Hand-over note: crop spraying quadcopter, 10 L

I spent a day with a spraying contractor who treats rice and vegetable plots too small or too wet for a tractor. His crews walk with knapsack sprayers. He wants a battery quadcopter that one operator can fill, launch and carry between plots. Other contractors would buy the same machine. We plan on 200 a year.

What he needs:
- Carries 10 L (10 kg) of spray liquid.
- Hovers 10 minutes with a full tank on one battery.
- Delivers at least 1 L/min at 3 bar, so that a tank is emptied within one battery.
- Covers a strip 4 m wide from 2 m above the crop.
- Holds its height over the crop by itself and senses obstacles ahead and behind.
- Travels on a pickup bed: 1.5 m square and 750 mm high, and is made ready to fly by hand, without tools.
- Weighs no more than 18 kg with battery and empty tank.
- Can be lifted by one grip with the tank full, 250 N.
- Survives touchdown on level ground at three times its full weight.
- Works outdoors in its own spray mist and is rinsed with a hose each evening. Leaking liquid must not reach the electronics.
- The battery must be locked in. Packs get stolen.

What it must accept: he already owns packs and chargers. The packs are 12-cell, 44.4 V, 16 Ah, 3.95 kg, in a hard case 190 x 76 x 126 mm with a carrying handle 30 mm high on top. Their leads end in a keyed anti-spark plug with 8 mm contacts.

Price: he will pay about 3,000 euros for the aircraft with its remote control, without packs. That is tight for 200 a year, so expensive tooling and expensive materials both need a good reason.

The designer's answer:

**What ten litres and ten minutes ask for**

I budget 14.5 kg dry with the pack, so 24.5 kg at take-off. My tally of the pieces with aluminium arms and legs is higher, about 16.1 kg dry. I therefore check power and strength at 26.1 kg, or 256 N.

Each rotor carries 64 N in hover. For control I want about twice that, so the mounts are designed for 130 N each: 4 x 130 / 256 = 2.0.

**Rotor size comes from the pack**

The pack holds 44.4 V x 16 Ah = 710 Wh. A 750 mm disc has 0.44 m², so 64 N needs an ideal 0.49 kW. At an assumed 58% overall efficiency, four rotors draw 3.4 kW, against 3.1 kW at the budget mass. Ten minutes then take 570 Wh, 80% of the pack. With 610 mm propellers the power rises by 750/610 to 4.2 kW, and ten minutes would take the whole pack. The larger propeller wins.

**Two crossing tubes, no folding arms**

With the arms square to the pickup bed, a rotor axis can lie up to 704 mm from the centre, as the pod adds 46 mm. I choose 620 mm, which leaves 127 mm between neighbouring discs. Folding arms would pack smaller, but a hinge 200 mm out would carry 130 N x 0.42 m = 55 N m through each of four latches. The bed doesn't require that, so only the blades fold.

Two 30 x 2 mm tubes, each 1,140 mm long, cross inside the body, one 46.9 mm above the other. Arms in one plane would need a cut and a joint at the centre. The hub plate lies between the tubes, and clamps 110 mm from the centre hold them.

Peak thrust bends a tube at its clamp by 130 N x 510 mm = 66 N m. That is 57 MPa in the plain tube and about 92 MPa where the lower one is slotted for leads. Aluminium 6061-T6 yields above 240 MPa. Carbon would save about 0.44 kg on the pair, under 2% of take-off mass, so the price aim decides for aluminium.

**The motor pod and its blade roots**

Each rotor is driven directly. By blade-element estimate it gives 134 N for 4.7 N m at 4,000 rpm, so hover at 64 N takes 2.2 N m. The motor is rated for 2.5 N m and 5 N m at peak. At 100 rpm/V, 4,000 rpm uses 40 V of the pack's 44.4 V, so peak thrust fades as the pack empties. What is then left for control has to be worked out from the voltage under load.

The shaft runs in two sealed 6001 bearings. A circlip under the lower one takes the thrust, and a wave washer preloads both. The motor is open, so six 3 mm drains lead water from its cup down the mount's wall, past the controller's room.

A blade of about 73 g, centred some 190 mm out, pulls 0.073 x 0.19 x 419² = 2.4 kN. A 10 mm steel bush carries this. It is let 1.1 mm into hub and strap, so the pull bypasses the pivot screw. The blades are PBT-GF30, which stays stiff when wet.

**Wet side outside, dry side above**

The tank is the lower half of the body and the shell is the upper half. A pump in the electronics bay would have short hoses, but every joint could drip onto the power board. Pump, strainer, valve and flow meter hang instead in an alcove of the tank, open outward and downward. The filler stands in a niche of the shell, also outside the bay.

No screw pierces the tank: 37 blind inserts sit in moulded pockets. The channel for the lower tube divides the tank's roof, so a vent hose over it lets air out of the far half.

Two 0.6 L/min nozzles hang under the side pods, 1,206 mm apart. They empty 10 L in 8.3 minutes. Their stems ring at about 120 Hz by estimate, against 36 to 46 turns a second in hover. Two blades pulse at twice that, 72 to 92 Hz, and meet 120 Hz at 3,600 rpm, near peak thrust; the stems' fatigue there is still to be calculated.

**Battery bay, lock and lifting path**

The pack lies on the diagonal. The lid reaches down to the level of the upper arm's flanges at both ends, so it has to pass between the arms. The pack stands in a foam-lined tray under two straps.

The handle sits on the lid, over the pack. Its 250 N divides by the levers: 134 N at the lock hook and 116 N at the hinge. The hook's keeper is screwed through the hub plate into the tank. The hook catches its pin plumb below the lock's axis, so a pull doesn't turn the lock. Ribs up to 16 mm deep keep the 3.5 mm lid under an estimated 20 MPa.

The hinge lies outside, where a hexagon key would undo plain screws and free the pack. Its four outer screws therefore have one-way heads. The pin's end stands 3.1 mm out of its nut and is riveted over it. To change the lid, that end is ground off.

**Legs on the lower arm**

Four legs stand on two brackets, bonded to sleeves that are bonded to the lower tube. A landing's bending therefore goes mainly into the tube, not into the tank's wall. At three times full weight each foot takes 192 N. The leg leans 31.5 degrees and stands 366 mm out of its socket, so it bends by 192 x 0.52 x 0.366 = 37 N m. In 18 x 2 mm tube of 7075-T6, which yields above 400 MPa, that is 101 MPa. The slotted arm sees about 87 MPa.

**Processes for 200 a year**

- Tank and shell: rotomoulded HDPE, 3 mm thick. Blow moulding needs dearer tools. The alcove and the clamps' pockets get draft and round corners, and the insert holes are drilled afterwards in a jig.
- Lid and blades: injection moulded. Thin ribs and aerofoils need it, and each blade hand runs to 800 a year. The lid's ribs have draft.
- Handle, hinge, mast, radar stands, lock pad and lead bush: printed PA12, without tools.
- Mounts, clamps, brackets, flanges, controller covers, nozzle stems and propeller hubs: milled 6061. Stator carriers, rotor caps, rotor rings, shafts, catch pin, filler neck and port bosses: turned. Arm tubes and legs: cut from drawn tube.
- Hub plate, deck, tray and radar plate: laser-cut 5052 sheet, the tray then bent. Lock hook and keeper: laser-cut stainless, the keeper then bent.
- Feet: moulded EPDM. Gaskets and plugs: cut foam.

Motors' active parts, controllers, pump, nozzles, radars, radios, lock and fittings are bought.

**Leads, hoses and sensors**

The pack's plug is the main isolator. A board between hub and deck feeds four 80 A controllers, one in each pod. The pump has a 5 A fuse and the regulators a 2 A fuse. The rotors' path has none, because a blown fuse would drop the aircraft. Plugs of different families keep 12 V and 5 V leads apart.

Leads and 6 mm hoses run inside the tubes. A radar under the belly measures height, and two raised radars look over the rotors fore and aft. The compass stands level with the pack's top, away from the power leads.

**Assembly and service**

The tank gets its inserts, neck and ports first. The hub with both tubes is lowered on, then the deck, then the shell. Flanges and brackets slide on from the arm ends, then come legs and pods. Spray line, pack, lid and propellers come last.

To take a pod off, lamp and controller cover come away first, then the arm's plug, four clamp screws and a pin screw; a side pod's hose is pulled off its nozzle too. An arm hose is renewed by drawing the new one in with the old. The shut-off valve, pulled off the strainer and swung down, drains the tank.

**Check against the brief**

- 10 L: estimated 10.35 L; to be tested by filling.
- 10 minutes' hover: 80% of the pack by calculation; to be tested.
- 1 L/min at 3 bar: met, 1.2 L/min by the nozzles' rating.
- 4 m strip from 2 m: two 110 degree fans reach 6.9 m edge to edge, but thin out there; to be tested.
- Height and obstacle sensing: fitted; to be tested.
- Pickup bed: met, 1,332 mm across the pods with blades folded inward, and 649 mm high; the blades unfold by hand.
- 18 kg: 16.1 kg estimated; to be weighed.
- Lift at 250 N: not yet met. By my tally the full aircraft weighs 256 N, slightly more. The handle only works with the lid locked. So the whole lifting path must be worked out and tested for 256 N plus the jerk of a lift. A half-turned lock could let go in mid-lift: the lid needs a latch that springs fully home by itself. Its spring, its stroke and its release by key have to be worked out.
- Touchdown: legs and arms hold by calculation; brackets and bonds are to be tested, and the hub clamps aren't proven (see weak spots).
- Mist, rinsing and leaks: not yet met. Foam shuts the body's main openings; to be tested. But the vent hose's two joints lie inside the electronics bay. A leak there would wet the electronics, so both joints must move outside the bay, into a niche like the filler's; its room has to be worked out.
- Customer's pack: met for size, as the tray is drawn for 190 x 76 mm and 7 mm stay free over the 30 mm handle. The socket takes 8 mm contacts; its key and 16 mm spacing must be compared with his plug.
- Locked in: met, the lid has a key lock, and its hinge can't be unscrewed from outside with a hexagon key or a screwdriver. A crowbar could still break the printed hinge; whether he needs a metal one is to be asked.
- Price: not costed. Parts, work and remote control have to be summed against the 3,000 euros before release. Aluminium tubes, rotomoulding and printed small parts serve it.

Weak spots: a landing on one bracket alone would put about 1.3 kN on a hub clamp that is only 2.5 mm thick over the tube, and I haven't proven that. The clamp must become thicker there, by a sum still to be done. The suction elbow hangs 46 mm above the floor, so stubble can reach it; it needs a guard, which isn't drawn yet.

To the buyer: the model that follows still lacks the spring latch and the vent joints outside the bay. Both hold up its release, and so do the lifting test, the hub clamps, the elbow's guard and the costing.

design.py (build123d, millimetres) builds the pieces and their assembly, and ends with product, the parts list, where each made piece names the folder of its shop programs. Its other words: bodies: what moves as one, the first standing still; joins: how the copies of a body hold; joints: a tree, each at 0 in the pose drawn; stops: copies that meet at the end of a range; cables: drawn only; order: each copy with the way it comes from, and how far; show: about six seconds of the product at work; yearly: how many are made in a year; spec: the ratings, loads, sizes and flows of such a product; drives: what moves each axis; tools: tool points with their payload; balances: it walks, flies, swims or balances. Part 1 of 5:

FILE: design.py
"""Egg-bodied 10 L crop spraying quadcopter."""

import functools
import math

from build123d import *


# ---- Layout. Two tubes cross in the body: the low one along X carries legs and nozzles, the high one lies along Y.
# The bay frame has x (w) along the lid, toward the lock, and y (u) across it, toward sump and filler.
REACH = 620  # centre to rotor axis
SEAM = 374  # the tank's roof, on which the shell stands
BAY_TURN = -45
SHEET, STAINLESS_T = 1.9, 2.28  # hub plates and radar plate; lock hook and keeper
NUT_HEAD = 1  # whatever is screwed to the body seats on the heads of its inserts and rivet nuts
CLAMP_H, SPACER_H, STANDOFF_H = 17.5, 10, 40
HUB_Z = SEAM + NUT_HEAD
LOW_Z = HUB_Z - SPACER_H - CLAMP_H
HUB_TOP = HUB_Z + SHEET
HIGH_Z = HUB_TOP + CLAMP_H
DECK_Z = HUB_TOP + STANDOFF_H
DECK_TOP = DECK_Z + SHEET
CLEAR = {3: 3.4, 4: 4.5, 5: 5.5}  # clearance holes, ISO 273
PITCH = {3: 0.5, 4: 0.7, 5: 0.8}
NUT_HOLE = {4: 6, 5: 7}  # holes for the shell's rivet nuts, and the tank's pockets as they are moulded
INSERT_L, INSERT_ROOM, INSERT_ROOM_R = 9, 10, 1.5  # heat-set inserts in blind pockets, round which the tank's wall is unbroken
INSERT_D, INSERT_GRIP = {4: 7, 5: 8}, 7.5  # one jig drills all the pockets to size, which sets their places

# ---- Egg
EGG_R, CROWN_H, WALL, SEAM_R, INNER_R = 170, 225, 3, 2, 1.5
BELLY_Z, SKIN_TURN = 153, 112
BELLY_ROWS = [(28, BELLY_Z), (45, 158), (74, 175), (101, 200), (128, 236), (150, 278), (162, 315), (168, 347), (EGG_R, SEAM)]
GROOVES, GROOVE_R, GROOVE_DEPTH, GROOVE_TOP, GROOVE_TOP_LOW, GROOVE_END, GROOVE_END_SUMP = 8, 13, 3.5, 353, 290, 163, 190
TICK_TURN, TICK_TOP, TICK_STEP, TICKS, TICK_LONG, TICK_SHORT, TICK_H, TICK_DEPTH = -130, 357, 19.5, 7, 6, 3, 2, 0.6
LOW_PAD, HIGH_PAD, PAD_RIM, PAD_FLARE = 169, 167, 2.5, 25  # flat seats for the arm flanges
CHANNEL_W, CHANNEL_DROP = 33, 2.5  # the low tube lies in a channel of the roof, which drains at its ends
POCKET_L, POCKET_W, POCKET_Z, RIB_L, RIB_DEPTH = 24, 58, 329, 260, 9  # room for the hub clamps
VENTS, VENT_TOP, VENT_NOTCH_D = [(-140, 38), (-140, -38)], 426, 28  # a hose over the channel lets the air out of the tank's far half
SUMP_U, SUMP_D, SUMP_Z, SUMP_H, SUMP_LEAN = 55, 32, 155, 30, 15
ALCOVE_Y, ALCOVE_W, ALCOVE_TOP, ALCOVE_R, ALCOVE_DRAFT = 100, 136, 344, 6, 1.5  # pump, strainer, valve and meter hang in an open alcove of the tank, outside the bay
TRENCH_W, TRENCH_Z, TRENCH_FALL, TRENCH_R, TRENCH_END, TRENCH_END_R = 28, 322, 6, 4, 102, 1.5  # leads hoses and cables from the channel to the alcove, and drains that way
FILLER_U, FILLER_D, FILLER_THREAD, FILLER_TOP, FILLER_BORE, FILLER_PITCH = 119, 63, 14, 446, 52, 3
FILLER_RELIEF, FILLER_RELIEF_D, FILLER_FLANGE_D, FILLER_FLANGE_T, STUB_D, STUB_ROOT_D, STUB_HOLE = 9, 59, 76, 3, 67, 70, 57
SIEVE_SEAT_D, SIEVE_RIM = 55, 1.5  # the sieve hangs below the mouth, on which the cap seals
NICHE_R, NICHE_Z, NICHE_HOLE, NICHE_EDGE_R = 48, 430, 64, 6  # the filler stands in a niche of the shell, outside the bay
NECK_GASKET_T, FLANGE_GASKET_T, FOAM_PLUG_T, FOAM_SQUEEZE = 6, 1.5, 12, 1  # foam shuts the bay against spray
SEAM_SEAL_D, SEAM_SEAL_W, SEAM_SEAL_T, SEAM_GROOVE_W, SEAM_GROOVE_DEPTH = 324, 6, 6, 5.556, 1.4  # squeezed by 1.7, where the mouldings stray by 0.8
SEAM_LIP_R, SEAM_LIP_SLOPE = 167, 2  # the shell stands on a lip, and its floor is level with the hub plate's top
SEAM_TURNS, SEAM_SCREW_R, SEAM_LUG_W, SEAM_LUG_R, SEAM_HOLE, SEAM_WASHER = (20, 135, 225, 340), 150.5, 18, 6.5, 5.5, (12, 4.3, 1)  # lugs by which screws draw the shell down
FILLER_H = FILLER_THREAD + FILLER_RELIEF + FILLER_FLANGE_T
RING_BORE = 316  # the shell's floor is cut out to a ring
HATCH_MID, HATCH_SIDE, HATCH_NOSE, HATCH_HEEL, HATCH_CORNER_R = 55, (110, 47), (180, 13), (-160, 26), 20  # opening under the lid
ANTENNA_Z, ANTENNA_L, ANTENNA_D, ANTENNA_HOLE = 547, 95, 7, 6.5  # SMA bulkhead

# ---- Lid, handle, hinge and lock
LID_GAP, LID_T, LID_HALF, LID_SHOULDER_Z, LID_END_R, LID_END_Z = 3.5, 3.5, 65, 582, 44, 427
LID_LIFT = LID_GAP + LID_T
SEAL_T, SEAL_W, SEAL_INSET = 5, 6, 2  # squeezed by 1.5, where the shell strays by 0.8
LID_RIB_H, LID_RIB_ROOT, LID_RIB_TIP = 16, 2.1, 1.5  # ribs under the lid, deepest under the handle, keep it under 20 MPa when 250 N hang from it
LID_RIBS = [(0, 14, 150), (0, 38, 115), (90, 12, 50)]  # pairs: their turn, half their spacing, half their length
LOCK_Z, HATCH_FLOOR = 406, 393
LOCK_D, LOCK_FLATS, LOCK_L, LOCK_PLUG, CAM_SQUARE, CAM_THREAD, LOCK_TURN = 16, 13.5, 20, 11, 7, 7.5, 90  # 16 mm cam lock
LOCK_PAD_W, LOCK_PAD_BELOW, LOCK_PAD_ABOVE, LOCK_PAD_BACK = 30, 11, 30, 8.5  # spreads the barrel's moment into the lid
HOOK_REACH, HOOK_R, HOOK_HUB_R, HOOK_RAMP, HOOK_PLAY, HOOK_CORNER_R = 14, 23, 8.5, 2.5, 0.03, 2
HOOK_HEEL, HOOK_LAND, HOOK_MOUTH = 50, 10, 40  # degrees from the plumb line
HINGE_W, HINGE_Z, KNUCKLE_R, KNUCKLE_W, LUG_W, HINGE_PLAY, LUG_H, LEDGE_L = -181, 402, 6, 21, 10, 0.3, 35, 14
HINGE_SCREW_Z, HINGE_SCREW_TURN, HINGE_GRIP, HINGE_FOOT_Z, HINGE_EARS, LID_OPEN = 390, 9, 7, 377, (72, 20), 100
HANDLE_TOP, HANDLE_SHOULDER_Z, HANDLE_FLAT, HANDLE_W, HANDLE_T, HANDLE_SPAN = 649, 610, 12, 14, 7, 59
HANDLE_FOOT_U, HANDLE_FOOT_L, HANDLE_FOOT_W, HANDLE_FOOT_TOP = 52.5, 25, 20, 609
HANDLE_SCREW_Z, HANDLE_ROOT_Z = 590, 595
LEAF_T, LEAF_TOP, LEAF_SCREW_Z, LEAF_SCREW_TURN, BED = 3, 469, 461, 3.5, 0.1
KEEPER_BACK, KEEPER_W, KEEPER_TOE, KEEPER_RIM, KEEPER_R, KEEPER_SET = 35.5, 38, 156, 8.5, 2.5, 1.5  # a slot sets the catch pin this far up or down
CATCH_D, CATCH_HEAD_D, CATCH_NECK, CATCH_L, CATCH_THREAD, CATCH_WASHER = 6, 11, (11, 15.5), 19, 8, (10, 5.3, 1)  # the hook lies in the pin's neck, close behind a head
CATCH_CONE = (CATCH_HEAD_D - CATCH_D) / 2  # 45 degrees under the head
KEEPER_SCREWS = [(150.5, 13), (150.5, -13)]  # through the hub plate into the tank, so that the handle lifts the body

# ---- Arms and flanges
TUBE_D, TUBE_WALL, TUBE_FIT, SLEEVE_FIT = 30, 2, 0.16, 0.06  # drawn tube strays by 0.1
FLANGE_T, FLANGE_EDGE, COLLAR_D, COLLAR_H, FLANGE_RIB_W, FLANGE_RIB_H = 4, 7, 37, 12, 3, 7
HIGH_SCREWS = [(0, 30), (-27, 4), (-15, -33.5), (15, -33.5), (27, 4)]
LOW_SCREWS = [(-29.5, 13.5), (-15, -26.5), (15, -26.5), (29.5, 13.5)]
SLEEVE_D, SLEEVE_L, SET_SCREW_D, SET_SCREW_L, PIN_HOLE = 36, 62, 8, 12, 3.2
FLANGE_RIB_TOP = 24
WIRE_SLOT_AT, HIGH_SLOT_AT, WIRE_SLOT_L, WIRE_SLOT_W, EDGING_T, EDGING_LIP = 55, 64, 74, 13, 1.5, 1
HOSE_SLOT_AT, HOSE_SLOT_L, HOSE_SLOT_W = 502, 30, 8
ENTRY_SLOT_L = 44  # both hoses enter the low tube from the side, where it bears no bending

# ---- Legs
BRACKET_X, LEG_LEAN, LEG_SPLAY, LEG_OFFSET, BRACKET_PIN_OUT = 213, 10, 30, 25.5, 4
LEG_D, LEG_WALL, LEG_L, LEG_FIT = 18, 2, 390, 0.03
LEG_END_D = 17.95  # the drawn tube is sized where it enters its socket
SOCKET_R, SOCKET_FLOOR, SOCKET_MOUTH, BRACKET_TOP, WEB_T, WEB_Z, ARCH_R, BLEND_R = 11.5, 18, 56, 21.5, 14, -26, 8, 2.5
SOCKET_DEPTH = SOCKET_MOUTH - SOCKET_FLOOR
FIN_T, FIN_LOW, FIN_HIGH, FIN_FROM, FIN_RAMP, FIN_BOLT = 9, 12.5, 20, 44, 8, (15.8, 50.5)
SLIT_W, SLIT_SAW_D, SLIT_FROM, SLIT_IN = 1.2, 50, 42, 6
FOOT_TOP_D, FOOT_SOLE_D, FOOT_H, FOOT_BORE, FOOT_EDGE_R = 22.5, 29, 43, 17.6, 2.5
LEG_TILT = math.degrees(math.acos(math.cos(math.radians(LEG_LEAN)) * math.cos(math.radians(LEG_SPLAY))))
LEG_TO_FLOOR = (LOW_Z / math.cos(math.radians(LEG_LEAN)) + LEG_OFFSET * math.sin(math.radians(LEG_SPLAY))) / math.cos(math.radians(LEG_SPLAY))
FOOT_PAD = LEG_TO_FLOOR - SOCKET_FLOOR - LEG_L

# ---- Motor pod: origin where the rotor's axis meets the tube's, +x outward
MOUNT_D, MOUNT_TOP, MOUNT_BOTTOM, MOUNT_CORNER_R = 92, 14.5, -10, 5
BLOCK_HALF, BLOCK_START, BLOCK_END, NECK_D, NECK_END, TUBE_END, PIN_X = 18, -48, -60, 35, -97, -50, -55
JAW_L, JAW_GAP, EAR_HALF, EAR_H = 24, 0.5, 25, 9
EAR_LAND = 1.5  # the ears run on past the clamp cap, so that the blend behind them ends in a wall
JAW_SCREWS = [(x, y) for x in (-91, -79) for y in (-21.3, 21.3)]
CAVITY_D, FLOOR_UNDER, FLOOR_TOP, RECESS_D, WIRE_BORE, WIRE_BORE_Z = 81, 7, 10, 87, 16, -1  # the arm's plug passes the wire bore
COVER_D, COVER_BOTTOM, COVER_EDGE, COVER_SCREW_R, COVER_BOSS_R, COVER_GRIP = 84, -20, 1.2, 36.5, 4, 5
COVER_POCKET_Z, FIN_GROOVE_W, FIN_GROOVE_DEPTH, FIN_GROOVE_RS = -13, 2.381, 5, (18.5, 22.5, 26.5, 30.5)
HEAD_BORE, DRAIN_D, COVER_NOTCH_W = 6.2, 2.5, 6.35
DRAINS = [(0, COVER_SCREW_R), (0, -COVER_SCREW_R)]  # let dew out of the controller's room
CUP_DRAIN_D, CUP_DRAIN_R, CUP_DRAIN_TURNS, CUP_DRAIN_TOP = 3, 43.4, (25, 75, 125), 11  # lead what runs in through the motor down the wall, past that room
ESC_D, ESC_BASE, ESC_TOP, ESC_PLAY, ESC_LOBE_X, ESC_LOBE_D, ESC_BAY = 63, -9, 2.5, 0.25, 27, 25, (-17, -9)  # the lobe clocks the controller in its cover
PHASE_R, PHASE_STEP, PHASE_GAP, PHASE_FLANGE = 32.5, 4.6, 0.25, 1.5  # the motor's plug is bedded in its slot with sealant, and so shuts it
ARM_PLUG_W, MOTOR_PLUG_W, POD_PLUG_T, POD_PLUG_L, POD_PLUG_NOSE, PLUG_GRIP = 14, 18, 7.5, 12, 8, 0.04
ARM_PLUG_AT = (9, -18, -3)
LAMP_END, LAMP_L, LAMP_W, LAMP_H, LAMP_GRIP, LAMP_SCREWS, LAMP_WIRE_X, LAMP_WIRE_D = -57, 21, 44, 10.5, 7, [(-52, -14), (-52, 14)], -46, 5
TUBE_L = 2 * (REACH + TUBE_END)

# ---- Motor 8120
BELL_D, BELL_BOTTOM, BELL_TOP, RING_WALL, CAP_RIM, CAP_SPIGOT, BOND = 88.6, 15.2, 45, 1.3, 1.3, 2, 0.03
STATOR_D, STATOR_BORE, STATOR_Z, STATOR_H, SLOTS, POLES, AIR_GAP = 81, 48, 18, 20, 36, 40, 0.5
YOKE_R, TOOTH_W, SHOE_T, SHOE_W, COIL_W, COIL_END, MAGNET_W = 28, 2.6, 1.5, 5.4, 4.7, 3, 5.2
SHAFT_D, BEARING_D, BEARING_W, INNER_RING_D = 12, 28, 8, 17.1  # bearing 6001
SEAT_D, JOURNAL_D = BEARING_D - 0.02, SHAFT_D - 0.01  # the outer rings are pressed, and the shaft slides through the inner ones
WAVE_D, WAVE_BORE, WAVE_T, WAVE_H = 18, 12.2, 0.2, 0.8  # wave washer, 1.38 high when free: it preloads the bearings with 25 N
LOWER_BEARING_Z, UPPER_BEARING_Z = 8, 28
CARRIER_TOP = UPPER_BEARING_Z + BEARING_W
PILOT_D, PILOT_FIT, CARRIER_FOOT_D, CARRIER_BORE, MOTOR_PCD, MOTOR_THREAD, CARRIER_VENT_D, CARRIER_VENT_R, CARRIER_VENT_DEPTH = 33, 0.04, 53, 24, 40, 8.5, 6, 19, 20
CAP_BOSS_D, CAP_BOSS_Z, CAP_BORE, CAP_VENTS, CAP_VENT_D, CAP_VENT_R = 32, CARRIER_TOP + WAVE_H, 11.97, 8, 10, 30
SHAFT_END, SHAFT_HEAD_D, SHAFT_HEAD_H, GROOVE_D, GROOVE_W, CLIP_T = 5, 16, 2, 11.5, 1.1, 1  # DIN 471
LEAD_IN = 0.5

# ---- Folding propeller, 30 x 9 inch
PIVOT_R, ROOT_R, ROOT_T, ROOT_L, ROOT_PLAY, WASHER_T, WASHER_D = 32, 15, 8, 21, 0.3, 0.5, 28
ROOT_WEB, EYE_BOSS_D, ROOT_RIM, ROOT_RAMP = 4.4, 18.2, 3.6, 11  # the root is cored out on both faces
BUSH_D, BUSH_L, BUSH_BORE, BUSH_FIT, EYE_D = 10, 12, 5.3, 0.04, 10.2
DISC_D, DISC_T, DISC_H = 20, 0.5, 0.8  # disc spring DIN 2093 C 20, 1.15 high when free: 225 N as fitted
BAR_T, STRAP_T, HUB_BORE, HUB_HEAD_DEPTH, PIVOT_HEAD_BORE, PIVOT_HEAD_DEPTH = 7.8, 4.5, 10, 3, 10.5, 1.5
BOSS_HALF = PIVOT_R - ROOT_R - ROOT_PLAY
HUB_SCREWS = [(x, y) for x in (-9, 9) for y in (-7, 7)]
FORK_H = ROOT_T + 2 * WASHER_T + DISC_H
BUSH_SEAT = (BUSH_L - FORK_H) / 2  # the bush is let into hub and strap, so that the blade's pull passes the screw by
BLADE_Z = BELL_TOP + BAR_T + WASHER_T + ROOT_T / 2
STRAP_Z = BELL_TOP + BAR_T + FORK_H
FOLD = 91.1
ROTOR_TURNS = (88, 90, 93, 90)
TRAILING_T, GATE_FLAT, SHANK_END = 0.9, 0.5, 68
# At 4,000 rpm a rotor lifts 134 N and takes 4.7 N m, and its blades twist by less than a degree. Each then pulls 2.4 kN, which is 60 MPa at the edge of its eye (28 in hover).
# The blade rises outward so that this pull balances its lift, and leaves the shank unbent.
# Span from the pivot; y and z of the leading edge; y and z of the trailing edge; thickness; camber
BLADE_ROWS = [(12, 14.5, 0, -14.5, 0, 4.2, 0), (19, 14.6, 0, -14.7, 0, 4.2, 0), (30, 15.3, 1.3, -19.5, -1.5, 4.4, 0.9), (45, 16.5, 4.2, -31, -5.3, 4.4, 2.2), (68, 18.5, 8, -45, -9.2, 4.4, 3.1),
              (95, 20, 10, -51, -9.5, 4.4, 3.6), (128, 20, 10, -47, -6, 4.4, 3.6), (168, 19.5, 10, -37, -1, 4.2, 3.2), (208, 19, 10.5, -30, 2, 3.9, 2.8), (268, 17.5, 11.5, -24, 5, 3.3, 2.4),
              (308, 16, 12, -20, 7, 2.7, 1.9), (325, 14, 11.5, -18, 8, 2.3, 1.5), (335, 6, 8, -18, 6, 1.9, 0.9), (343, -10, 2, -20, 1, 1.6, 0.2)]

# ---- Hub, battery and avionics
CLAMP_AT, CLAMP_W, CLAMP_T, CLAMP_GAP, CLAMP_BOLT, CLAMP_HEAD_BORE, CLAMP_HEAD_DEPTH = 110, 50, 12, 0.2, 19.5, 8.5, 5
STANDOFFS = [(a * x, b * y) for x, y in ((42, 108), (108, 42)) for a in (1, -1) for b in (1, -1)]
HUB_FLAT, DECK_FLAT, FILLER_NOTCH_D = 135, 122, 80
BOARD, BOARD_R, BOARD_HOLES, BOARD_POST_H, CLINCH_HOLE, STUD_HOLE = 70, 3, 60, 6, 4.2, 3
POWER_BOARD_AT, REGULATOR_AT = (60, -60), (-60, -60)
POWER_BOARD_T, REGULATOR_T = 3, 1.6
BOARD_Z = HUB_Z + BOARD_POST_H
BOARD_TOPS = {POWER_BOARD_AT: BOARD_Z + POWER_BOARD_T, REGULATOR_AT: BOARD_Z + REGULATOR_T}
# Places of the pads and plugs on the two boards, from each board's middle
SOCKET_W, SOCKET_SIZE, SOCKET_PITCH, SOCKET_TAIL_D = 116, (14, 30), 16, 6
BATTERY_PAD_HOLE, ARM_PAD_HOLE = SOCKET_TAIL_D + 0.3, 3.75
ARM_PADS = [[(15, 18), (7, 18)], [(-18, 3), (-18, -5)], [(-27, 18), (-19, 18)], [(-18, -21), (-18, -13)]]
SIGNAL_PLUGS = [(19, 30), (-30, 7), (-13, 30), (-17, -30)]
POWER_PLUGS = {"control": (30, 9), "feed": (0, -30), "meter": (0, 30), "pump": (-8, 18)}
REGULATOR_PLUGS = {"feed": (30, -14), "control": (-30, 1), "height": (16, 30), "rear": (0, 30), "front": (14, -30)}
BATTERY_L, BATTERY_W, BATTERY_H, BATTERY_R, GRIP_SIZE, GRIP_T = 190, 76, 126, 6, (96, 18, 30), 5
TRAY_T, TRAY_H, LINER_T, TRAY_R, TRAY_END_W, PAD_T = 1.21, 20, 1.5, 1.5, 56, 3
TRAY_L, LINER_H = BATTERY_L - 10, 17  # foam covers each rim from its bend to its edge
FLARE_Z, FLARE_L, FLARE_ANGLE, FLARE_W = TRAY_H + 2, 14, 35, 70  # tabs that lead the battery in
TRAY_STUDS = [(x, y) for x in (-76, 76) for y in (-22, 22)]
TRAY_WINDOWS, TRAY_WINDOW = (-40, 0, 40), (30, 44)
BELT_AT, BELT_W, BELT_T = 60, 20, 1.2
BATTERY_Z = DECK_TOP + TRAY_T + PAD_T
CONTROLLER_AT, CONTROLLER_SIZE = (0, -70), (60, 42, 16)
RECEIVER_AT, RECEIVER_SIZE = (-68, -66), (34, 24, 12)
MAST_AT, MAST_H, MAST_D, MAST_WALL, MAST_FOOT, MAST_SCREW, MAST_TOP_T = (-22, -109), 116, 20, 2, (38, 22, 11), 14, 4  # it leans in under the shell, and lifts the compass away from the leads
PUCK_AT, PUCK_D, PUCK_H, PUCK_SCREWS = (-28, -72), 50, 14, [(-16, 0), (16, 0), (0, 16)]  # level with the battery's top; its screws fit one way only
LOOKOUT_Y, LOOKOUT_SIZE, LOOKOUT_SCREW, LOOKOUT_TILT = 112, (54, 14, 42), 18, 12  # raised and tilted, so that the beam passes over the rotors
STAND_H, STAND_SIZE, STAND_WINDOW, STAND_BAR_T, STAND_SCREW, STAND_PILOT = 66, (24, 16), (14, 42), 4, 7, 2.3
DECK_WIRE_HOLES = {"controller": (47, -68, 25), "rear": (-82, 52, 12)}
GROMMETS, GROMMET_LIP = {12: (8, 16), 25: (19, 31)}, 2  # hole: bore and flange
HUB_WIRE_HOLE = (-34, 8, 12)  # for the cables of pump, meter and height radar
LANE, SIGNAL_DROP, ARM_LEAD_D, SIGNAL_LEAD_D = 2.2, 29, 4, 2.5  # places and sizes of the arms' leads
LEAD_BUSH_LIP, LEAD_BUSH_T, LEAD_BUSH_H, LEAD_BUSH_PLAY = 3, 2, 6, 0.2  # holds each lead off the hub plate's edge, and shuts the slot

# ---- Spray line
SUCTION_D, SUCTION_BORE, HOSE_D, HOSE_BORE = 10, 7, 6, 4
PORT_D, PORT_H, PORT_FLANGE_D, PORT_FLANGE_T, PORT_BORE, PORT_THREAD = 18, 7, 24, 2, 11.8, 7
G14, G14_PITCH, G18, G18_PITCH = 13.16, 1.337, 9.73, 0.907  # pipe threads G1/4 and G1/8
SUMP_FITTING_H, NOZZLE_FITTING_H, COLLAR_T, COLLAR_GRIP = 14, 13, 2.5, 4
ELBOW_AT, ELBOW_TILT, ELBOW_SPAN, ELBOW_LEG, ELBOW_D, ELBOW_STOP = (74, 55), 12, 54, 23, 18, 9
RISER_U, RISER_KNEE_Z, RISER_FOOT_Z = 116, 150, 196  # behind the belly the riser leans over to the valve
PUMP_Z, SUCTION_Z, DELIVERY_Z, PORT_X, PORT_OUT, PUSH_IN, PUSH_GAP, HOSE_BEND = 281, 236, 331, 50, 15, 14, 3, 15  # levels and ports in the alcove; every joint is 14 deep
PUMP_L, PUMP_HEAD, PUMP_MOTOR_D, PUMP_AXIS_H, FOOT_T, PUMP_SCREWS = 120, (32, 56, 50), 42, 26, 3, [(x, y) for x in (22, -46) for y in (-25.5, 25.5)]
INLET_MOUTH, OUTLET_MOUTH = 31, 36
STRAINER_L, STRAINER_D, STRAINER_TOP, STRAINER_LUG, BOWL_H, VALVE_LEG, VALVE_D, BALL_D = 48, 28, 10, 20, 34, 23, 22, 15
METER_SCREW, METER_SIZE, METER_INLET_H, BRANCH_L, BRANCH_HALF = 32, (33, 22, 27), 20, 34, 7
ENTRY_Y, ENTRY_Z, HOSE_Z = 8.5, -1.5, -7  # the hoses pass beside the arms' leads, and then lie under them
STEM_W, STEM_IN, STEM_TOP_T, STEM_FOOT_T, STEM_DROP, STEM_R = 12, -2.5, 7.5, 5, 106, 3.3
STEM_GUSSET, STEM_PAD_L, STEM_PAD_T, STEM_EYE_T, STEM_EYE_W, STEM_SCREWS = (11, 18), 38, 4, 4, 20, [(-14.5, 0), (14.5, 0)]
NOZZLE_X, NOZZLE_NECK_D, NOZZLE_RING_D, NOZZLE_BODY_D, NOZZLE_NECK_H, NOZZLE_L, NOZZLE_VALVE_Z, NOZZLE_CAP_H = -17, 14, 26, 19, 8, 55, -38, 28
NOZZLE_Z = COVER_BOTTOM - STEM_DROP  # underside of the stem's foot
HOSE_DIP_X, HOSE_LEVEL_X, HOSE_LEVEL_Z = 490, 528, -32.5

# ---- Height radar
RADAR_PLATE_SIZE, RADAR_POSTS, RADAR_POST_H = (66, 82), [(x, y) for x in (-25, 25) for y in (-35, 35)], 20
BELLY_SCREWS = [(x, y) for x in (-12, 12) for y in (-12, 12)]
RADAR_FLANGE, RADAR_CASE = (74, 82, 4), (72, 60, 15)
RADAR_PLATE_Z = BELLY_Z - NUT_HEAD - SHEET
RADAR_Z = RADAR_PLATE_Z - RADAR_POST_H

UP, DOWN = (Align.CENTER, Align.CENTER, Align.MIN), (Align.CENTER, Align.CENTER, Align.MAX)
BAY = Rot(0, 0, BAY_TURN)


def facing(origin, z, x=None):
    """A place whose z points along the given way."""
    return Plane(origin=origin, z_dir=z, x_dir=x).location


def point(place, *xyz):
    return (place * Pos(*xyz)).position


def way(place, *xyz):
    return point(place, *xyz) - place.position


def polar(r, angle):
    return r * math.cos(math.radians(angle)), r * math.sin(math.radians(angle))


def bore(places, d, depth):
    """Holes down from the places, in the piece being built."""
    with Locations(*places):
        Cylinder(d / 2, depth, align=DOWN, mode=Mode.SUBTRACT)


def tap(places, d, depth):
    """Blind threads, drilled two pitches deeper."""
    bore(places, d, depth)
    bore(places, d - PITCH[d], depth + 2 * PITCH[d])


def on_level(spots, z, under=False):
    return [facing((x, y, z), (0, 0, -1 if under else 1)) for x, y in spots]


def half_section(points):
    """The outline (radius, height) of a turned piece, to be revolved about Z."""
    with BuildSketch(Plane.XZ) as section:
        with BuildLine():
            Polyline(*points, close=True)
        make_face()
    return section.sketch


def rounded_outline(corners, radius):
    """The convex outline that passes at a radius round the corners."""
    with BuildSketch() as outline:
        with BuildLine():
            Polyline(*corners, close=True)
        make_face()
        offset(amount=radius)
    return outline.sketch


def corners_near(shape, spots, within=0.5):
    return [v for v in shape.vertices() if any(math.hypot(v.X - x, v.Y - y) < within for x, y in spots)]


# ======== Body ========

def crown_point(angle, lift=0.0):
    """Radius, height and outward normal of the upper egg, lifted off its skin."""
    c, s = polar(1, angle)
    normal = Vector(CROWN_H * c, EGG_R * s).normalized()
    return EGG_R * c + lift * normal.X, SEAM + CROWN_H * s + lift * normal.Y, normal


def crown_angle(z):
    return math.degrees(math.asin((z - SEAM) / CROWN_H))


def on_crown(turn, z):
    """A place on the shell's skin, its z pointing out."""
    r, height, normal = crown_point(crown_angle(z))
    return Rot(0, 0, turn) * facing((r, 0, height), (normal.X, 0, normal.Y), (0, 1, 0))


@functools.cache
def dome(lift, edge_r=0):
    """The upper egg as a solid, its skin lifted or sunk."""
    with BuildPart() as solid:
        with BuildSketch(Plane.XZ.rotated((0, 0, SKIN_TURN))) as section:
            with BuildLine():
                skin = Spline(*[crown_point(a, lift)[:2] for a in range(0, 91, 5)], tangents=[(0, 1), (-1, 0)])
                Polyline(skin @ 1, (0, SEAM), skin @ 0)
            make_face()
            if edge_r:
                fillet(section.vertices().sort_by(Axis.X)[-1], edge_r)
        revolve(axis=Axis.Z)
    return solid.part


def belly_points(sink, count=24):
    """Points (radius, height) of the lower egg from the belly up, sunk into the tank."""
    line = Edge.make_spline([Vector(*p) for p in BELLY_ROWS])
    return [tuple(line @ (k / count) + (line % (k / count)).rotate(Axis.Z, 90) * sink)[:2] for k in range(count + 1)]


def belly_radius(z):
    line = belly_points(0, 96)
    (r0, z0), (r1, z1) = next(pair for pair in zip(line, line[1:]) if pair[1][1] >= z)
    return r0 + (r1 - r0) * (z - z0) / (z1 - z0)


def groove(top, bottom, sink):
    """A round stiffening groove down the tank: it starts briskly at the top and runs out toward the belly."""
    line = Edge.make_spline([Vector(*p) for p in BELLY_ROWS])
    start, end = (next(k / 400 for k in range(401) if (line @ (k / 400)).Y >= z) * line.length for z in (top, bottom))
    centres = []
    for k in range(31):
        s = start + (end - start) * k / 30
        depth = GROOVE_DEPTH - (GROOVE_DEPTH + 1) * (max(0, 1 - (start - s) / 20) ** 2 + max(0, 1 - (s - end) / 45) ** 2)
        p = line @ (s / line.length) + (line % (s / line.length)).rotate(Axis.Z, -90) * (GROOVE_R - depth)
        centres.append(Vector(p.X, 0, p.Y))
    path = Edge.make_spline(centres)
    with BuildPart() as cutter:
        with BuildSketch(Plane(origin=path @ 0, z_dir=path % 0, x_dir=(path % 0).cross(Vector(0, 1, 0)))):
            Circle(GROOVE_R + sink)
        sweep(path=path)
    return cutter.part


def tick(k):
    """A mark of the level scale."""
    z = TICK_TOP - k * TICK_STEP
    r0, r1 = belly_radius(z - TICK_H / 2), belly_radius(z + TICK_H / 2)
    with BuildPart() as mark:
        section = half_section([(r0 - TICK_DEPTH, z - TICK_H / 2), (r0 + 2, z - TICK_H / 2), (r1 + 2, z + TICK_H / 2), (r1 - TICK_DEPTH, z + TICK_H / 2)])
        revolve(Rot(0, 0, TICK_TURN) * section, Axis.Z, TICK_SHORT if k % 2 else TICK_LONG)
    return mark.part


STUB = BAY * Pos(0, FILLER_U, FILLER_TOP - FILLER_H)  # carries the filler neck
ALCOVE = facing((0, ALCOVE_Y, 0), (0, 1, 0), (-1, 0, 0))  # on its back wall: y is the height, and z points out


def open_slot(width):
    """A slot that is round about the origin and runs out of the body along x."""
    with BuildSketch() as slot, Locations((EGG_R / 4, 0)):
        SlotCenterToCenter(EGG_R / 2, width)
    return slot.sketch


def alcove(sink):
    """The room for the wet units, open outward and downward."""
    height = ALCOVE_TOP - BELLY_Z
    with BuildPart() as room:
        with BuildSketch(Plane(ALCOVE * Pos(0, ALCOVE_TOP + sink, -sink))):
            Trapezoid(ALCOVE_W + 2 * (sink + height * math.tan(math.radians(ALCOVE_DRAFT))), height, 90 - ALCOVE_DRAFT, align=(Align.CENTER, Align.MAX))
        extrude(amount=EGG_R)
        fillet(room.edges(), ALCOVE_R + sink)
    return room.part


def trench(sink):
    """It rises from the alcove to the channel; its end breaks through the alcove's back wall as a window."""
    height = SEAM - TRENCH_Z + 10
    with BuildPart() as room:
        with BuildSketch(Plane.XZ.offset(-TRENCH_END - sink)), Locations((0, TRENCH_Z - sink)):
            RectangleRounded(TRENCH_W + 2 * sink, height, TRENCH_R + sink, align=(Align.CENTER, Align.MIN))
        extrude(amount=TRENCH_END, dir=(0, *polar(1, 180 - TRENCH_FALL)))
        fillet(room.faces().sort_by(Axis.Y)[-1].edges(), TRENCH_END_R + sink)
    return room.part


def insert_room(d, sink):
    """An insert's pocket in the tank, or with the wall as sink the boss round it."""
    with BuildPart() as room:
        with Locations((0, 0, NUT_HEAD)):
            Cylinder(NUT_HOLE[d] / 2 + sink, NUT_HEAD + INSERT_ROOM + sink, align=DOWN)
        fillet(room.edges().group_by(Axis.Z)[0], INSERT_ROOM_R + sink)
    return room.part


@functools.cache
def tank_skin(sink):
    """The tank as a solid: its outside, or with the wall as sink its inside."""
    with BuildPart() as solid:
        with BuildSketch(Plane.XZ.rotated((0, 0, SKIN_TURN + 180))) as section:
            with BuildLine():
                skin = Spline(*belly_points(sink))
                Polyline(skin @ 1, (0, (skin @ 1).Y), (0, (skin @ 0).Y), skin @ 0)
            make_face()
            if not sink:
                fillet(section.vertices().sort_by(Axis.X)[-1], SEAM_R)
        revolve(axis=Axis.Z)
        add(alcove(sink), mode=Mode.SUBTRACT)
        fillet(solid.edges(Select.NEW), ALCOVE_R - sink)
        for side in (1, -1):  # seats for the sleeve flanges, which flare into the belly
            pad = [*LOW_SCREWS, *[(x, y + 12) for x, y in (LOW_SCREWS[-1], LOW_SCREWS[0])]]
            foot = Plane((side * (LOW_PAD - PAD_FLARE), 0, LOW_Z), (0, side, 0), (side, 0, 0))
            extrude(foot * rounded_outline(pad, FLANGE_EDGE + PAD_RIM + PAD_FLARE - sink * math.sqrt(2)), PAD_FLARE + 1, dir=(side, 0, 0), taper=45)
        with Locations((0, 0, SEAM - sink)):
            Box(2 * (LOW_PAD - sink), 2 * (HIGH_PAD - sink), SEAM, align=DOWN, mode=Mode.INTERSECT)
        for height in (sink, SUMP_H):  # the sump flares toward the belly
            with BuildSketch(Plane(BAY * Pos(0, SUMP_U - SUMP_LEAN * height / SUMP_H + 0.2 * sink, SUMP_Z + height))):
                Circle(SUMP_D / 2 + (SUMP_LEAN + 1) * height / SUMP_H - 1.2 * sink)
        loft()
        with Locations(STUB * Pos(0, 0, -sink)):
            Cone(STUB_ROOT_D / 2 - sink, STUB_D / 2 - sink, STUB.position.Z - SEAM + 10 - sink, align=DOWN)
        with BuildSketch(Plane.YZ):  # channel for the low tube
            with Locations((0, LOW_Z - CHANNEL_DROP + 30)):
                SlotCenterToCenter(60, CHANNEL_W + 2 * sink, rotation=90)
        extrude(amount=EGG_R + 10, both=True, mode=Mode.SUBTRACT)
        for spots, size, floor in (([(CLAMP_AT, 0), (-CLAMP_AT, 0)], (POCKET_L, POCKET_W), POCKET_Z), ([(0, 0)], (POCKET_W, RIB_L), SEAM - RIB_DEPTH)):
            with BuildPart(mode=Mode.SUBTRACT) as pocket:
                with BuildSketch(Plane.XY.offset(floor - sink)):
                    with Locations(*spots):
                        RectangleRounded(size[0] + 2 * sink, size[1] + 2 * sink, 6 + sink)
                extrude(amount=SEAM + 5 - floor, taper=-1)
                fillet(pocket.edges().group_by(Axis.Z)[0], 2 + sink)
        add(trench(sink), mode=Mode.SUBTRACT)
        if sink:  # the melt rounds the inner corners of the roof
            roof = [e for f in solid.faces().filter_by(Plane.XY) if abs(f.center().Z - SEAM + sink) < 0.01 for e in f.edges()]
            root = [e for e in roof if all(math.dist(tuple(p)[:2], tuple(STUB.position)[:2]) < STUB_ROOT_D / 2 for p in (e @ 0, e @ 0.5))]
            fillet([e for e in roof if e not in root], INNER_R)
            fillet([e for e in solid.edges() if any((e @ 0.5 - r @ 0.5).length < 0.01 for r in root)], WALL - 0.5)
        long, short, over_sump = (groove(*ends, sink) for ends in ((GROOVE_TOP, GROOVE_END), (GROOVE_TOP_LOW, GROOVE_END), (GROOVE_TOP, GROOVE_END_SUMP)))
        grooves = [cutter.rotate(Axis.Z, k * 360 / GROOVES) for k, cutter in enumerate((short, over_sump, None, long, short, long, long, long)) if cutter]  # the alcove takes the place of one
        add(grooves if sink else grooves + [tick(k) for k in range(TICKS)], mode=Mode.SUBTRACT)
        add([p * insert_room(d, sink) for d, places in TANK_INSERTS.items() for p in places], mode=Mode.SUBTRACT)
    return solid.part


# Flange places: x to the right and y up as seen from outside, z along the tube
LOW_SEATS = [facing((s * LOW_PAD, 0, LOW_Z), (s, 0, 0), (0, s, 0)) for s in (1, -1)]
HIGH_SEATS = [facing((0, s * HIGH_PAD, HIGH_Z), (0, s, 0), (-s, 0, 0)) for s in (1, -1)]
LOW_NUTS = [seat * Pos(x, y) for seat in LOW_SEATS for x, y in LOW_SCREWS]
HIGH_TANK_NUTS = [seat * Pos(x, y) for seat in HIGH_SEATS for x, y in HIGH_SCREWS if y < 0]
HIGH_SHELL_NUTS = [seat * Pos(x, y) for seat in HIGH_SEATS for x, y in HIGH_SCREWS if y > 0]
KEEPER_NUTS = [BAY * p for p in on_level(KEEPER_SCREWS, SEAM)]
SEAM_SCREWS = [polar(SEAM_SCREW_R, turn) for turn in SEAM_TURNS]
ROOF_NUTS = on_level(STANDOFFS + SEAM_SCREWS, SEAM) + KEEPER_NUTS
STRAINER_X = INLET_MOUTH - PUSH_GAP - STRAINER_L / 2
UNIT_NUTS = [ALCOVE * Pos(x, PUMP_Z + y) for x, y in PUMP_SCREWS] + [ALCOVE * Pos(STRAINER_X, SUCTION_Z - STRAINER_LUG)]
METER_NUTS = [ALCOVE * Pos(s * METER_SCREW, DELIVERY_Z) for s in (1, -1)]
BELLY_NUTS = [BAY * p for p in on_level(BELLY_SCREWS, BELLY_Z, under=True)]
TANK_INSERTS = {4: ROOF_NUTS + BELLY_NUTS + LOW_NUTS + UNIT_NUTS + METER_NUTS, 5: HIGH_TANK_NUTS}
HINGE_NUTS = [on_crown(180 + s * HINGE_SCREW_TURN, HINGE_SCREW_Z) for s in (1, -1)]  # in the bay frame
ANTENNA_SEATS = [on_crown(turn, ANTENNA_Z) for turn in (0, 180)]
OUTLET_SEAT = BAY * facing((0, SUMP_U, SUMP_Z), (0, 0, -1))
PORTS = [OUTLET_SEAT, *on_level(VENTS, SEAM)]


def make_tank():
    with BuildPart() as holes:
        for places, d in ((PORTS, PORT_D), ([STUB], STUB_HOLE)):
            with Locations(*[p * Pos(0, 0, 1) for p in places]):
                Cylinder(d / 2, WALL + 2, align=DOWN)
        for d, places in TANK_INSERTS.items():
            r = INSERT_D[d] / 2
            drilled = turned([(0, NUT_HEAD), (r, NUT_HEAD), (r, -INSERT_GRIP), (0, -INSERT_GRIP - 0.6 * r)])
            add([p * drilled for p in places])
    with BuildPart() as tank:
        add(tank_skin(0))
        add([tank_skin(WALL), holes.part], mode=Mode.SUBTRACT)
    return tank.part


NICHE = BAY * Pos(0, FILLER_U, NICHE_Z) * Rot(0, 0, 90)


@functools.cache
def shell_skin(sink):
    with BuildPart() as solid:
        add(dome(-sink, 0 if sink else SEAM_R))
        top, side = HIGH_SCREWS[0], HIGH_SCREWS[-1]
        pad = [top, (-side[0], side[1]), (-side[0], -30), (side[0], -30), side]
        for s in (1, -1):  # seats for the five-screw flanges
            extrude(Plane((0, s * 140, HIGH_Z), (-s, 0, 0), (0, s, 0)) * rounded_outline(pad, FLANGE_EDGE + PAD_RIM - sink), EGG_R + 5 - 140, dir=(0, s, 0))
        with BuildPart(mode=Mode.SUBTRACT) as niche:
            extrude(NICHE * Pos(0, 0, -sink) * open_slot(2 * (NICHE_R + sink)), CROWN_H, dir=(0, 0, 1), taper=-1)
            fillet(niche.edges().group_by(Axis.Z)[0], NICHE_EDGE_R + sink)
        fillet([e for e in solid.edges(Select.NEW)], NICHE_EDGE_R - sink)
        with Locations((0, 0, HUB_TOP + sink if sink else SEAM)):
            Box(3 * EGG_R, 2 * (HIGH_PAD - sink), 2 * CROWN_H, align=UP, mode=Mode.INTERSECT)
            if sink:  # the melt fills the corner of the floor
                Cone(EGG_R - sink - 1, EGG_R - sink - 1 + CROWN_H, CROWN_H, align=UP, mode=Mode.INTERSECT)
            else:  # the floor is raised inside the lip, to leave the seal its room
                Cone(SEAM_LIP_R, SEAM_LIP_R - SEAM_LIP_SLOPE, HUB_TOP - SEAM, align=UP, mode=Mode.SUBTRACT)
    return solid.part


def hatch_outline():
    """Plan of the opening over battery and lock, in the bay frame."""
    side = [HATCH_HEEL, (-HATCH_SIDE[0], HATCH_SIDE[1]), (0, HATCH_MID), HATCH_SIDE, HATCH_NOSE]
    with BuildSketch() as outline:
        with BuildLine():
            Polyline(*[(x, -y) for x, y in side], *side[::-1], close=True)
        make_face()
        fillet([v for v in outline.vertices() if v.X < HATCH_NOSE[0] - 1], HATCH_CORNER_R)
    return outline.sketch


def floor_opening():
    """What is cut from the shell's floor; a ring with four lugs stays."""
    with BuildSketch() as outline:
        Circle(RING_BORE / 2)
        with Locations(*[Rot(0, 0, turn) * Pos(SEAM_SCREW_R + SEAM_LUG_W, 0) for turn in SEAM_TURNS]):
            SlotCenterToCenter(2 * SEAM_LUG_W, SEAM_LUG_W, mode=Mode.SUBTRACT)
        fillet([v for v in outline.vertices() if math.hypot(v.X, v.Y) > RING_BORE / 2 - 0.01 and abs(v.Y) > 1], SEAM_LUG_R)
    return outline.sketch


def make_shell():
    with BuildPart() as shell:
        add(shell_skin(0))
        add(shell_skin(WALL), mode=Mode.SUBTRACT)
        extrude(Pos(0, 0, HUB_TOP) * floor_opening(), WALL + 1, dir=(0, 0, 1), mode=Mode.SUBTRACT)
        bore(on_level(SEAM_SCREWS, HUB_TOP + WALL), SEAM_HOLE, WALL)
        with BuildSketch(Plane.XY.offset(HUB_TOP)):  # groove for the seam seal
            Circle((SEAM_SEAL_D + SEAM_GROOVE_W) / 2)
            Circle((SEAM_SEAL_D - SEAM_GROOVE_W) / 2, mode=Mode.SUBTRACT)
        extrude(amount=SEAM_GROOVE_DEPTH, mode=Mode.SUBTRACT)
        bore([NICHE * Pos(0, 0, 1)], NICHE_HOLE, WALL + 2)
        with BuildSketch(Plane.XZ):  # notches over the high tube
            with Locations((0, HIGH_Z - 20)):
                SlotCenterToCenter(40, CHANNEL_W, rotation=90)
        extrude(amount=EGG_R + 10, both=True, mode=Mode.SUBTRACT)
        extrude(BAY * Pos(0, 0, HATCH_FLOOR) * hatch_outline(), CROWN_H, dir=(0, 0, 1), mode=Mode.SUBTRACT)
        bore([p * Pos(0, 0, 1) for p in HIGH_SHELL_NUTS], NUT_HOLE[5], WALL + 2)
        bore([BAY * p * Pos(0, 0, 1) for p in HINGE_NUTS], NUT_HOLE[4], WALL + 2)
        bore([p * Pos(0, 0, 1) for p in ANTENNA_SEATS], ANTENNA_HOLE, WALL + 2)
    return shell.part


def on_lid(turn, z):
    return on_crown(turn, z) * Pos(0, 0, LID_LIFT)


# Places on the lid, in the bay frame
LOCK_SEAT = on_lid(0, LOCK_Z)
HANDLE_SEATS = [on_lid(turn, HANDLE_SCREW_Z) for turn in (90, -90)]
LEAF_SEATS = [on_lid(180 + s * LEAF_SCREW_TURN, LEAF_SCREW_Z) for s in (1, -1)]
HINGE_HALF = KNUCKLE_W / 2 + HINGE_PLAY + LUG_W
LID_HEEL_Z, CAM_Z = HINGE_Z + KNUCKLE_R + 2, -LOCK_L - 0.2
HOOK_Z = CAM_Z - STAINLESS_T


def lid_petal(inset=0):
    """The room that the lid fills of the egg's skin: a petal as seen from the lock, cut short over the hinge."""
    with BuildPart() as petal:
        with BuildSketch(Plane.YZ):
            with BuildLine():
                lean = math.degrees(math.atan2(LID_HALF - LID_END_R, LID_SHOULDER_Z - LID_END_Z))
                half, r = LID_HALF - inset, LID_END_R - inset
                y, z = polar(r, -lean)
                Polyline((y, LID_END_Z + z), (half, LID_SHOULDER_Z), (half, HANDLE_TOP), (-half, HANDLE_TOP), (-half, LID_SHOULDER_Z), (-y, LID_END_Z + z))
                ThreePointArc((-y, LID_END_Z + z), (0, LID_END_Z - r), (y, LID_END_Z + z))
            make_face()
        extrude(amount=EGG_R + 20, both=True)
        with Locations((-EGG_R, 0, LID_HEEL_Z + inset)):
            Box(60, 2 * LID_HALF, 60, align=DOWN, mode=Mode.SUBTRACT)
    return petal.part


def lock_hole():
    """The double D of a 16 mm cam lock, amid the lid's wall and square to x."""
    with BuildSketch(Plane(point(LOCK_SEAT, 0, 0, -LID_T / 2), (0, 1, 0), (1, 0, 0))) as hole:
        Circle(LOCK_D / 2 + 0.25)
        Rectangle(2 * LOCK_D, LOCK_FLATS + 0.6, mode=Mode.INTERSECT)
    return hole.sketch


def crown_height(r, lift):
    return SEAM + (CROWN_H + lift) * math.sqrt(1 - (r / (EGG_R + lift)) ** 2)


def lid_rib(across, reach):
    """An upright rib along x with draft on both sides; it runs out toward its ends."""
    with BuildPart() as rib:
        for k in range(-10, 11):
            r, depth = math.hypot(reach * k / 10, across), LID_RIB_H * polar(1, 8.8 * k)[0]
            root, tip = crown_height(r, LID_GAP + 1), crown_height(r, LID_GAP - depth)
            with BuildSketch(Plane.YZ.offset(reach * k / 10)), Locations((across, 0)):
                Polygon((-LID_RIB_TIP / 2, tip), (LID_RIB_TIP / 2, tip), (LID_RIB_ROOT / 2, root), (-LID_RIB_ROOT / 2, root), align=None)
        loft()
    return rib.part


@functools.cache
def lid_ribs():
    return [lid_rib(s * across, reach).rotate(Axis.Z, turn) for turn, across, reach in LID_RIBS for s in (1, -1)]


def make_lid():
    with BuildPart() as lid:
        add(dome(LID_LIFT))
        add(dome(LID_GAP), mode=Mode.SUBTRACT)
        add(lid_petal(), mode=Mode.INTERSECT)
        add(lid_ribs())
        extrude(lock_hole(), 2 * LID_T, both=True, mode=Mode.SUBTRACT)
        bore([p * Pos(0, 0, 1) for p in HANDLE_SEATS], CLEAR[4], LID_T + 2)
        bore([p * Pos(0, 0, 1) for p in LEAF_SEATS], CLEAR[3], LID_T + 2)
    return lid.part


def make_hinge_leaf():
    with BuildPart() as leaf:
        add(dome(LID_LIFT + BED + LEAF_T))
        with BuildSketch(Plane.YZ) as plate, Locations((0, HINGE_Z + LUG_H)):
            Rectangle(2 * HINGE_HALF, HINGE_Z + LUG_H - LID_HEEL_Z, align=(Align.CENTER, Align.MAX))
            Trapezoid(2 * HINGE_HALF, LEAF_TOP - HINGE_Z - LUG_H, 82, align=(Align.CENTER, Align.MIN))
            fillet(plate.vertices().group_by(Axis.Y)[-1], 7)
        extrude(amount=-EGG_R - 20, mode=Mode.INTERSECT)
        for s in (1, -1):  # lugs
            with BuildSketch(Plane.XZ.offset(s * (HINGE_HALF - LUG_W / 2))):
                with Locations((HINGE_W, HINGE_Z)):
                    Circle(KNUCKLE_R)
                    Polygon((-KNUCKLE_R, 0), (KNUCKLE_R, 0), (10, 10), (14, LUG_H), (-KNUCKLE_R, LEDGE_L + 1), align=None)
            extrude(amount=LUG_W / 2, both=True)
        add(dome(LID_LIFT + BED), mode=Mode.SUBTRACT)
        bore([facing((HINGE_W, HINGE_HALF, HINGE_Z), (0, 1, 0))], 4.3, 2 * HINGE_HALF)
        bore([p * Pos(0, 0, LEAF_T + 1) for p in LEAF_SEATS], CLEAR[3], LEAF_T + 2)
    return leaf.part


HANDLE_INSERTS = [p * Pos(0, 0, BED) * Rot(180, 0, 0) for p in HANDLE_SEATS]

def make_handle():
    side = [(HANDLE_SPAN, HANDLE_ROOT_Z), (HANDLE_SPAN, HANDLE_SHOULDER_Z), (HANDLE_FLAT, HANDLE_TOP - HANDLE_T / 2)]
    with BuildPart() as handle:
        with BuildSketch(Plane.YZ):
            with BuildLine():
                FilletPolyline(*[(-u, z) for u, z in side], *side[::-1], radius=18)
            trace(line_width=HANDLE_T)
        extrude(amount=HANDLE_W / 2, both=True)
        fillet([e for e in handle.edges() if abs(abs(e.center().X) - HANDLE_W / 2) < 0.01 and e.center().Z > HANDLE_ROOT_Z + 1], 2.5)
        with BuildPart() as feet:
            with Locations(*[(0, s * HANDLE_FOOT_U, HANDLE_FOOT_TOP) for s in (1, -1)]):
                Box(HANDLE_FOOT_W, HANDLE_FOOT_L, HANDLE_FOOT_TOP - LID_SHOULDER_Z + 5, align=DOWN)
            fillet([e for e in feet.edges() if e.center().Z > LID_SHOULDER_Z], 2)
        add(dome(LID_LIFT + BED), mode=Mode.SUBTRACT)
        bore([p * Pos(0, 0, 1) for p in HANDLE_INSERTS], 5, 8.5)  # heat-set inserts M4
    return handle.part


def make_hinge_block():
    """The fixed knuckle; the leaf's lugs come to rest on its two solid, sloping ledges. The screws pass ears beside them."""
    touch = Vector(*polar(KNUCKLE_R, 180 + LID_OPEN)) + Vector(HINGE_W, HINGE_Z)
    along = Vector(*polar(1, 90 + LID_OPEN))
    with BuildPart() as block:
        with BuildSketch(Plane.YZ), Locations((0, HINGE_FOOT_Z + HINGE_EARS[1] / 2)):
            RectangleRounded(*HINGE_EARS, 5)
        extrude(amount=-EGG_R - 20)
        Cylinder(EGG_R + NUT_HEAD + HINGE_GRIP, 2 * HINGE_Z, mode=Mode.INTERSECT)
        with Locations((HINGE_W, 0, touch.Y - 1)):
            Box(EGG_R, 2 * HINGE_HALF, HINGE_EARS[1], align=UP, mode=Mode.SUBTRACT)
        with BuildSketch(Plane.XZ):
            with BuildLine():
                nose, back = touch + along * LEDGE_L, touch - along * 14
                Polyline(nose, (nose.X, nose.Y - 5), (HINGE_W - 2, HINGE_FOOT_Z), (back.X, HINGE_FOOT_Z), back, close=True)
            make_face()
        extrude(amount=HINGE_HALF, both=True)
        with BuildSketch(Plane.XZ):
            with Locations((HINGE_W, HINGE_Z)):
                Circle(KNUCKLE_R)
                Rectangle(2 * KNUCKLE_R, 10, align=(Align.CENTER, Align.MAX))
        extrude(amount=KNUCKLE_W / 2, both=True)
        bore([facing((HINGE_W, HINGE_HALF, HINGE_Z), (0, 1, 0))], 4.3, 2 * HINGE_HALF)
        bore([p * Pos(0, 0, 30) for p in HINGE_NUTS], CLEAR[4], 31)
        bore([p * Pos(0, 0, 30) for p in HINGE_NUTS], 8.4, 30 - NUT_HEAD - HINGE_GRIP)
        r, z, normal = crown_point(crown_angle(HINGE_SCREW_Z), NUT_HEAD)  # the back is a cone that touches the shell's rivet nuts
        revolve(half_section([(0, z - 25), (r + 25 * normal.Y / normal.X, z - 25), (r - 25 * normal.Y / normal.X, z + 25), (0, z + 25)]), Axis.Z, mode=Mode.SUBTRACT)
    return block.part


def make_lock_pad():
    """Bonded inside the lid; its flat back seats the lock's nut."""
    back = Plane(LOCK_SEAT * Pos(0, 0, -LOCK_PAD_BACK))
    with BuildPart() as pad:
        with BuildSketch(back):
            with Locations((0, (LOCK_PAD_ABOVE - LOCK_PAD_BELOW) / 2)):
                RectangleRounded(LOCK_PAD_W, LOCK_PAD_ABOVE + LOCK_PAD_BELOW, 8)
        extrude(amount=LOCK_PAD_BACK)
        add(dome(LID_GAP - BED), mode=Mode.INTERSECT)
        with BuildSketch(back):
            Circle(LOCK_D / 2 + 0.2)
            Rectangle(2 * LOCK_D, LOCK_FLATS + 0.4, mode=Mode.INTERSECT)
        extrude(amount=LOCK_PAD_BACK, mode=Mode.SUBTRACT)
    return pad.part


def hook_outline():
    """As locked: the jaw lies under the catch pin's neck, plumb below the lock's axis, so that a pull on the lid can't turn it. A ramp draws the lid down."""
    r = CATCH_D / 2 + HOOK_PLAY
    spot = lambda radius, angle: polar(radius, -90 - angle)
    jaw, ramp = HOOK_REACH + r, (HOOK_LAND + HOOK_MOUTH) / 2
    with BuildSketch() as outline:
        with BuildLine():
            stop = [(r, -HOOK_HUB_R), (r, -math.sqrt(jaw ** 2 - r ** 2))]
            Polyline(spot(HOOK_HUB_R, 0), *stop)
            ThreePointArc(stop[1], spot(jaw, 0), spot(jaw, HOOK_LAND))
            ThreePointArc(spot(jaw, HOOK_LAND), spot(jaw + 0.4 * HOOK_RAMP, ramp), spot(jaw + HOOK_RAMP, HOOK_MOUTH))
            Line(spot(jaw + HOOK_RAMP, HOOK_MOUTH), spot(HOOK_R, HOOK_MOUTH))
            ThreePointArc(spot(HOOK_R, HOOK_MOUTH), spot(HOOK_R, 0), spot(HOOK_R, -HOOK_HEEL))
            Polyline(spot(HOOK_R, -HOOK_HEEL), spot(HOOK_HUB_R - 1, -HOOK_HEEL - 70), (0, 0), spot(HOOK_HUB_R, 0))
        make_face()
        fillet(corners_near(outline, stop), HOOK_CORNER_R)
        Circle(HOOK_HUB_R)
        Rectangle(CAM_SQUARE + 0.1, CAM_SQUARE + 0.1, mode=Mode.SUBTRACT)
    return outline.sketch


def make_lock_hook():
    with BuildPart() as hook:
        extrude(hook_outline(), STAINLESS_T, dir=(0, 0, 1))
    return hook.part


def make_catch_pin():
    """z = 0 on the keeper. A cone under the head draws the hook in, and so holds the lid's end on its seal."""
    r, head, (start, end) = CATCH_D / 2, CATCH_HEAD_D / 2, CATCH_NECK
    with BuildPart() as pin:
        revolve(half_section([(0, 0), (head - LEAD_IN, 0), (head, LEAD_IN), (head, start), (r, start), (r, end), (head, end + CATCH_CONE), (head, CATCH_L), (0, CATCH_L)]), Axis.Z)
        tap([facing((0, 0, 0), (0, 0, -1))], 5, CATCH_THREAD)
    return pin.part


# ======== Arms and legs ========

# A slot: its middle along the tube, length, width, and the way that it faces
LOW_SLOTS = [(WIRE_SLOT_AT, WIRE_SLOT_L, WIRE_SLOT_W, (0, 0, 1)), (0, ENTRY_SLOT_L, WIRE_SLOT_W, (0, 1, 0)),
             *[(s * HOSE_SLOT_AT, HOSE_SLOT_L, HOSE_SLOT_W, (0, 0, -1)) for s in (1, -1)]]
HIGH_SLOTS = [(HIGH_SLOT_AT, WIRE_SLOT_L, WIRE_SLOT_W, (0, 1, 0))]
PIN_HOLES = on_level([(s * (REACH + PIN_X), 0) for s in (1, -1)], TUBE_D / 2)


def arm_tube(slots):
    with BuildPart() as tube:
        with BuildSketch(Plane.YZ):
            Circle(TUBE_D / 2)
            Circle(TUBE_D / 2 - TUBE_WALL, mode=Mode.SUBTRACT)
        extrude(amount=TUBE_L / 2, both=True)
        for x, length, width, toward in slots:
            with BuildSketch(Plane((x, 0, 0), (1, 0, 0), toward)):
                SlotOverall(length, width)
            extrude(amount=TUBE_D, mode=Mode.SUBTRACT)
        bore(PIN_HOLES, PIN_HOLE, TUBE_D / 2)
    return tube.part


def make_low_tube():
    return arm_tube(LOW_SLOTS)


def make_high_tube():
    return arm_tube(HIGH_SLOTS)


def collar_outline():
    """The five-screw flange's collar with a long rib under it and a short one over it."""
    low = HIGH_SCREWS[2][1] - 3.5
    with BuildSketch() as outline:
        Circle(COLLAR_D / 2)
        with Locations((0, (FLANGE_RIB_TOP + low) / 2)):
            SlotOverall(FLANGE_RIB_TOP - low, FLANGE_RIB_W, rotation=90)
        fillet([v for v in outline.vertices() if abs(abs(v.Y) - COLLAR_D / 2) < 1], 3.3)
    return outline.sketch


def make_arm_flange():
    with BuildPart() as flange:
        extrude(rounded_outline(HIGH_SCREWS, FLANGE_EDGE), FLANGE_T, dir=(0, 0, 1))
        extrude(collar_outline(), COLLAR_H, dir=(0, 0, 1))
        with BuildSketch(Plane.XY.offset(FLANGE_RIB_H)):
            Circle(COLLAR_D)
            Circle(COLLAR_D / 2, mode=Mode.SUBTRACT)
        extrude(amount=COLLAR_H, mode=Mode.SUBTRACT)
        r = (TUBE_D + TUBE_FIT) / 2
        revolve(half_section([(0, 0), (r + LEAD_IN, 0), (r, LEAD_IN), (r, COLLAR_H), (0, COLLAR_H)]), Axis.Z, mode=Mode.SUBTRACT)
        bore(on_level(HIGH_SCREWS, FLANGE_T), CLEAR[5], FLANGE_T)
    return flange.part


def flange_gasket_outline():
    with BuildSketch() as outline:
        add(rounded_outline(HIGH_SCREWS, FLANGE_EDGE))
        holes([(0, 0)], TUBE_D)
        holes(HIGH_SCREWS, INSERT_D[5] + 2.5)
    return outline.sketch


def neck_gasket_outline():
    with BuildSketch() as outline:
        Circle(FILLER_FLANGE_D / 2)
        holes([(0, 0)], FILLER_RELIEF_D)
    return outline.sketch


def channel_plug_outline():
    """It sits on the low tube, and fills the channel up to the shell."""
    with BuildSketch() as outline:
        with Locations((0, SEAM - LOW_Z)):
            Rectangle(CHANNEL_W + 2 * FOAM_SQUEEZE, SEAM - LOW_Z - 2, align=(Align.CENTER, Align.MAX))
        holes([(0, 0)], TUBE_D + 2 * BOND)
    return outline.sketch


TRENCH_CABLE_Z, TRENCH_CABLE_STEP, TRENCH_PLUG_T = ALCOVE_TOP - 3.5, 6, 6
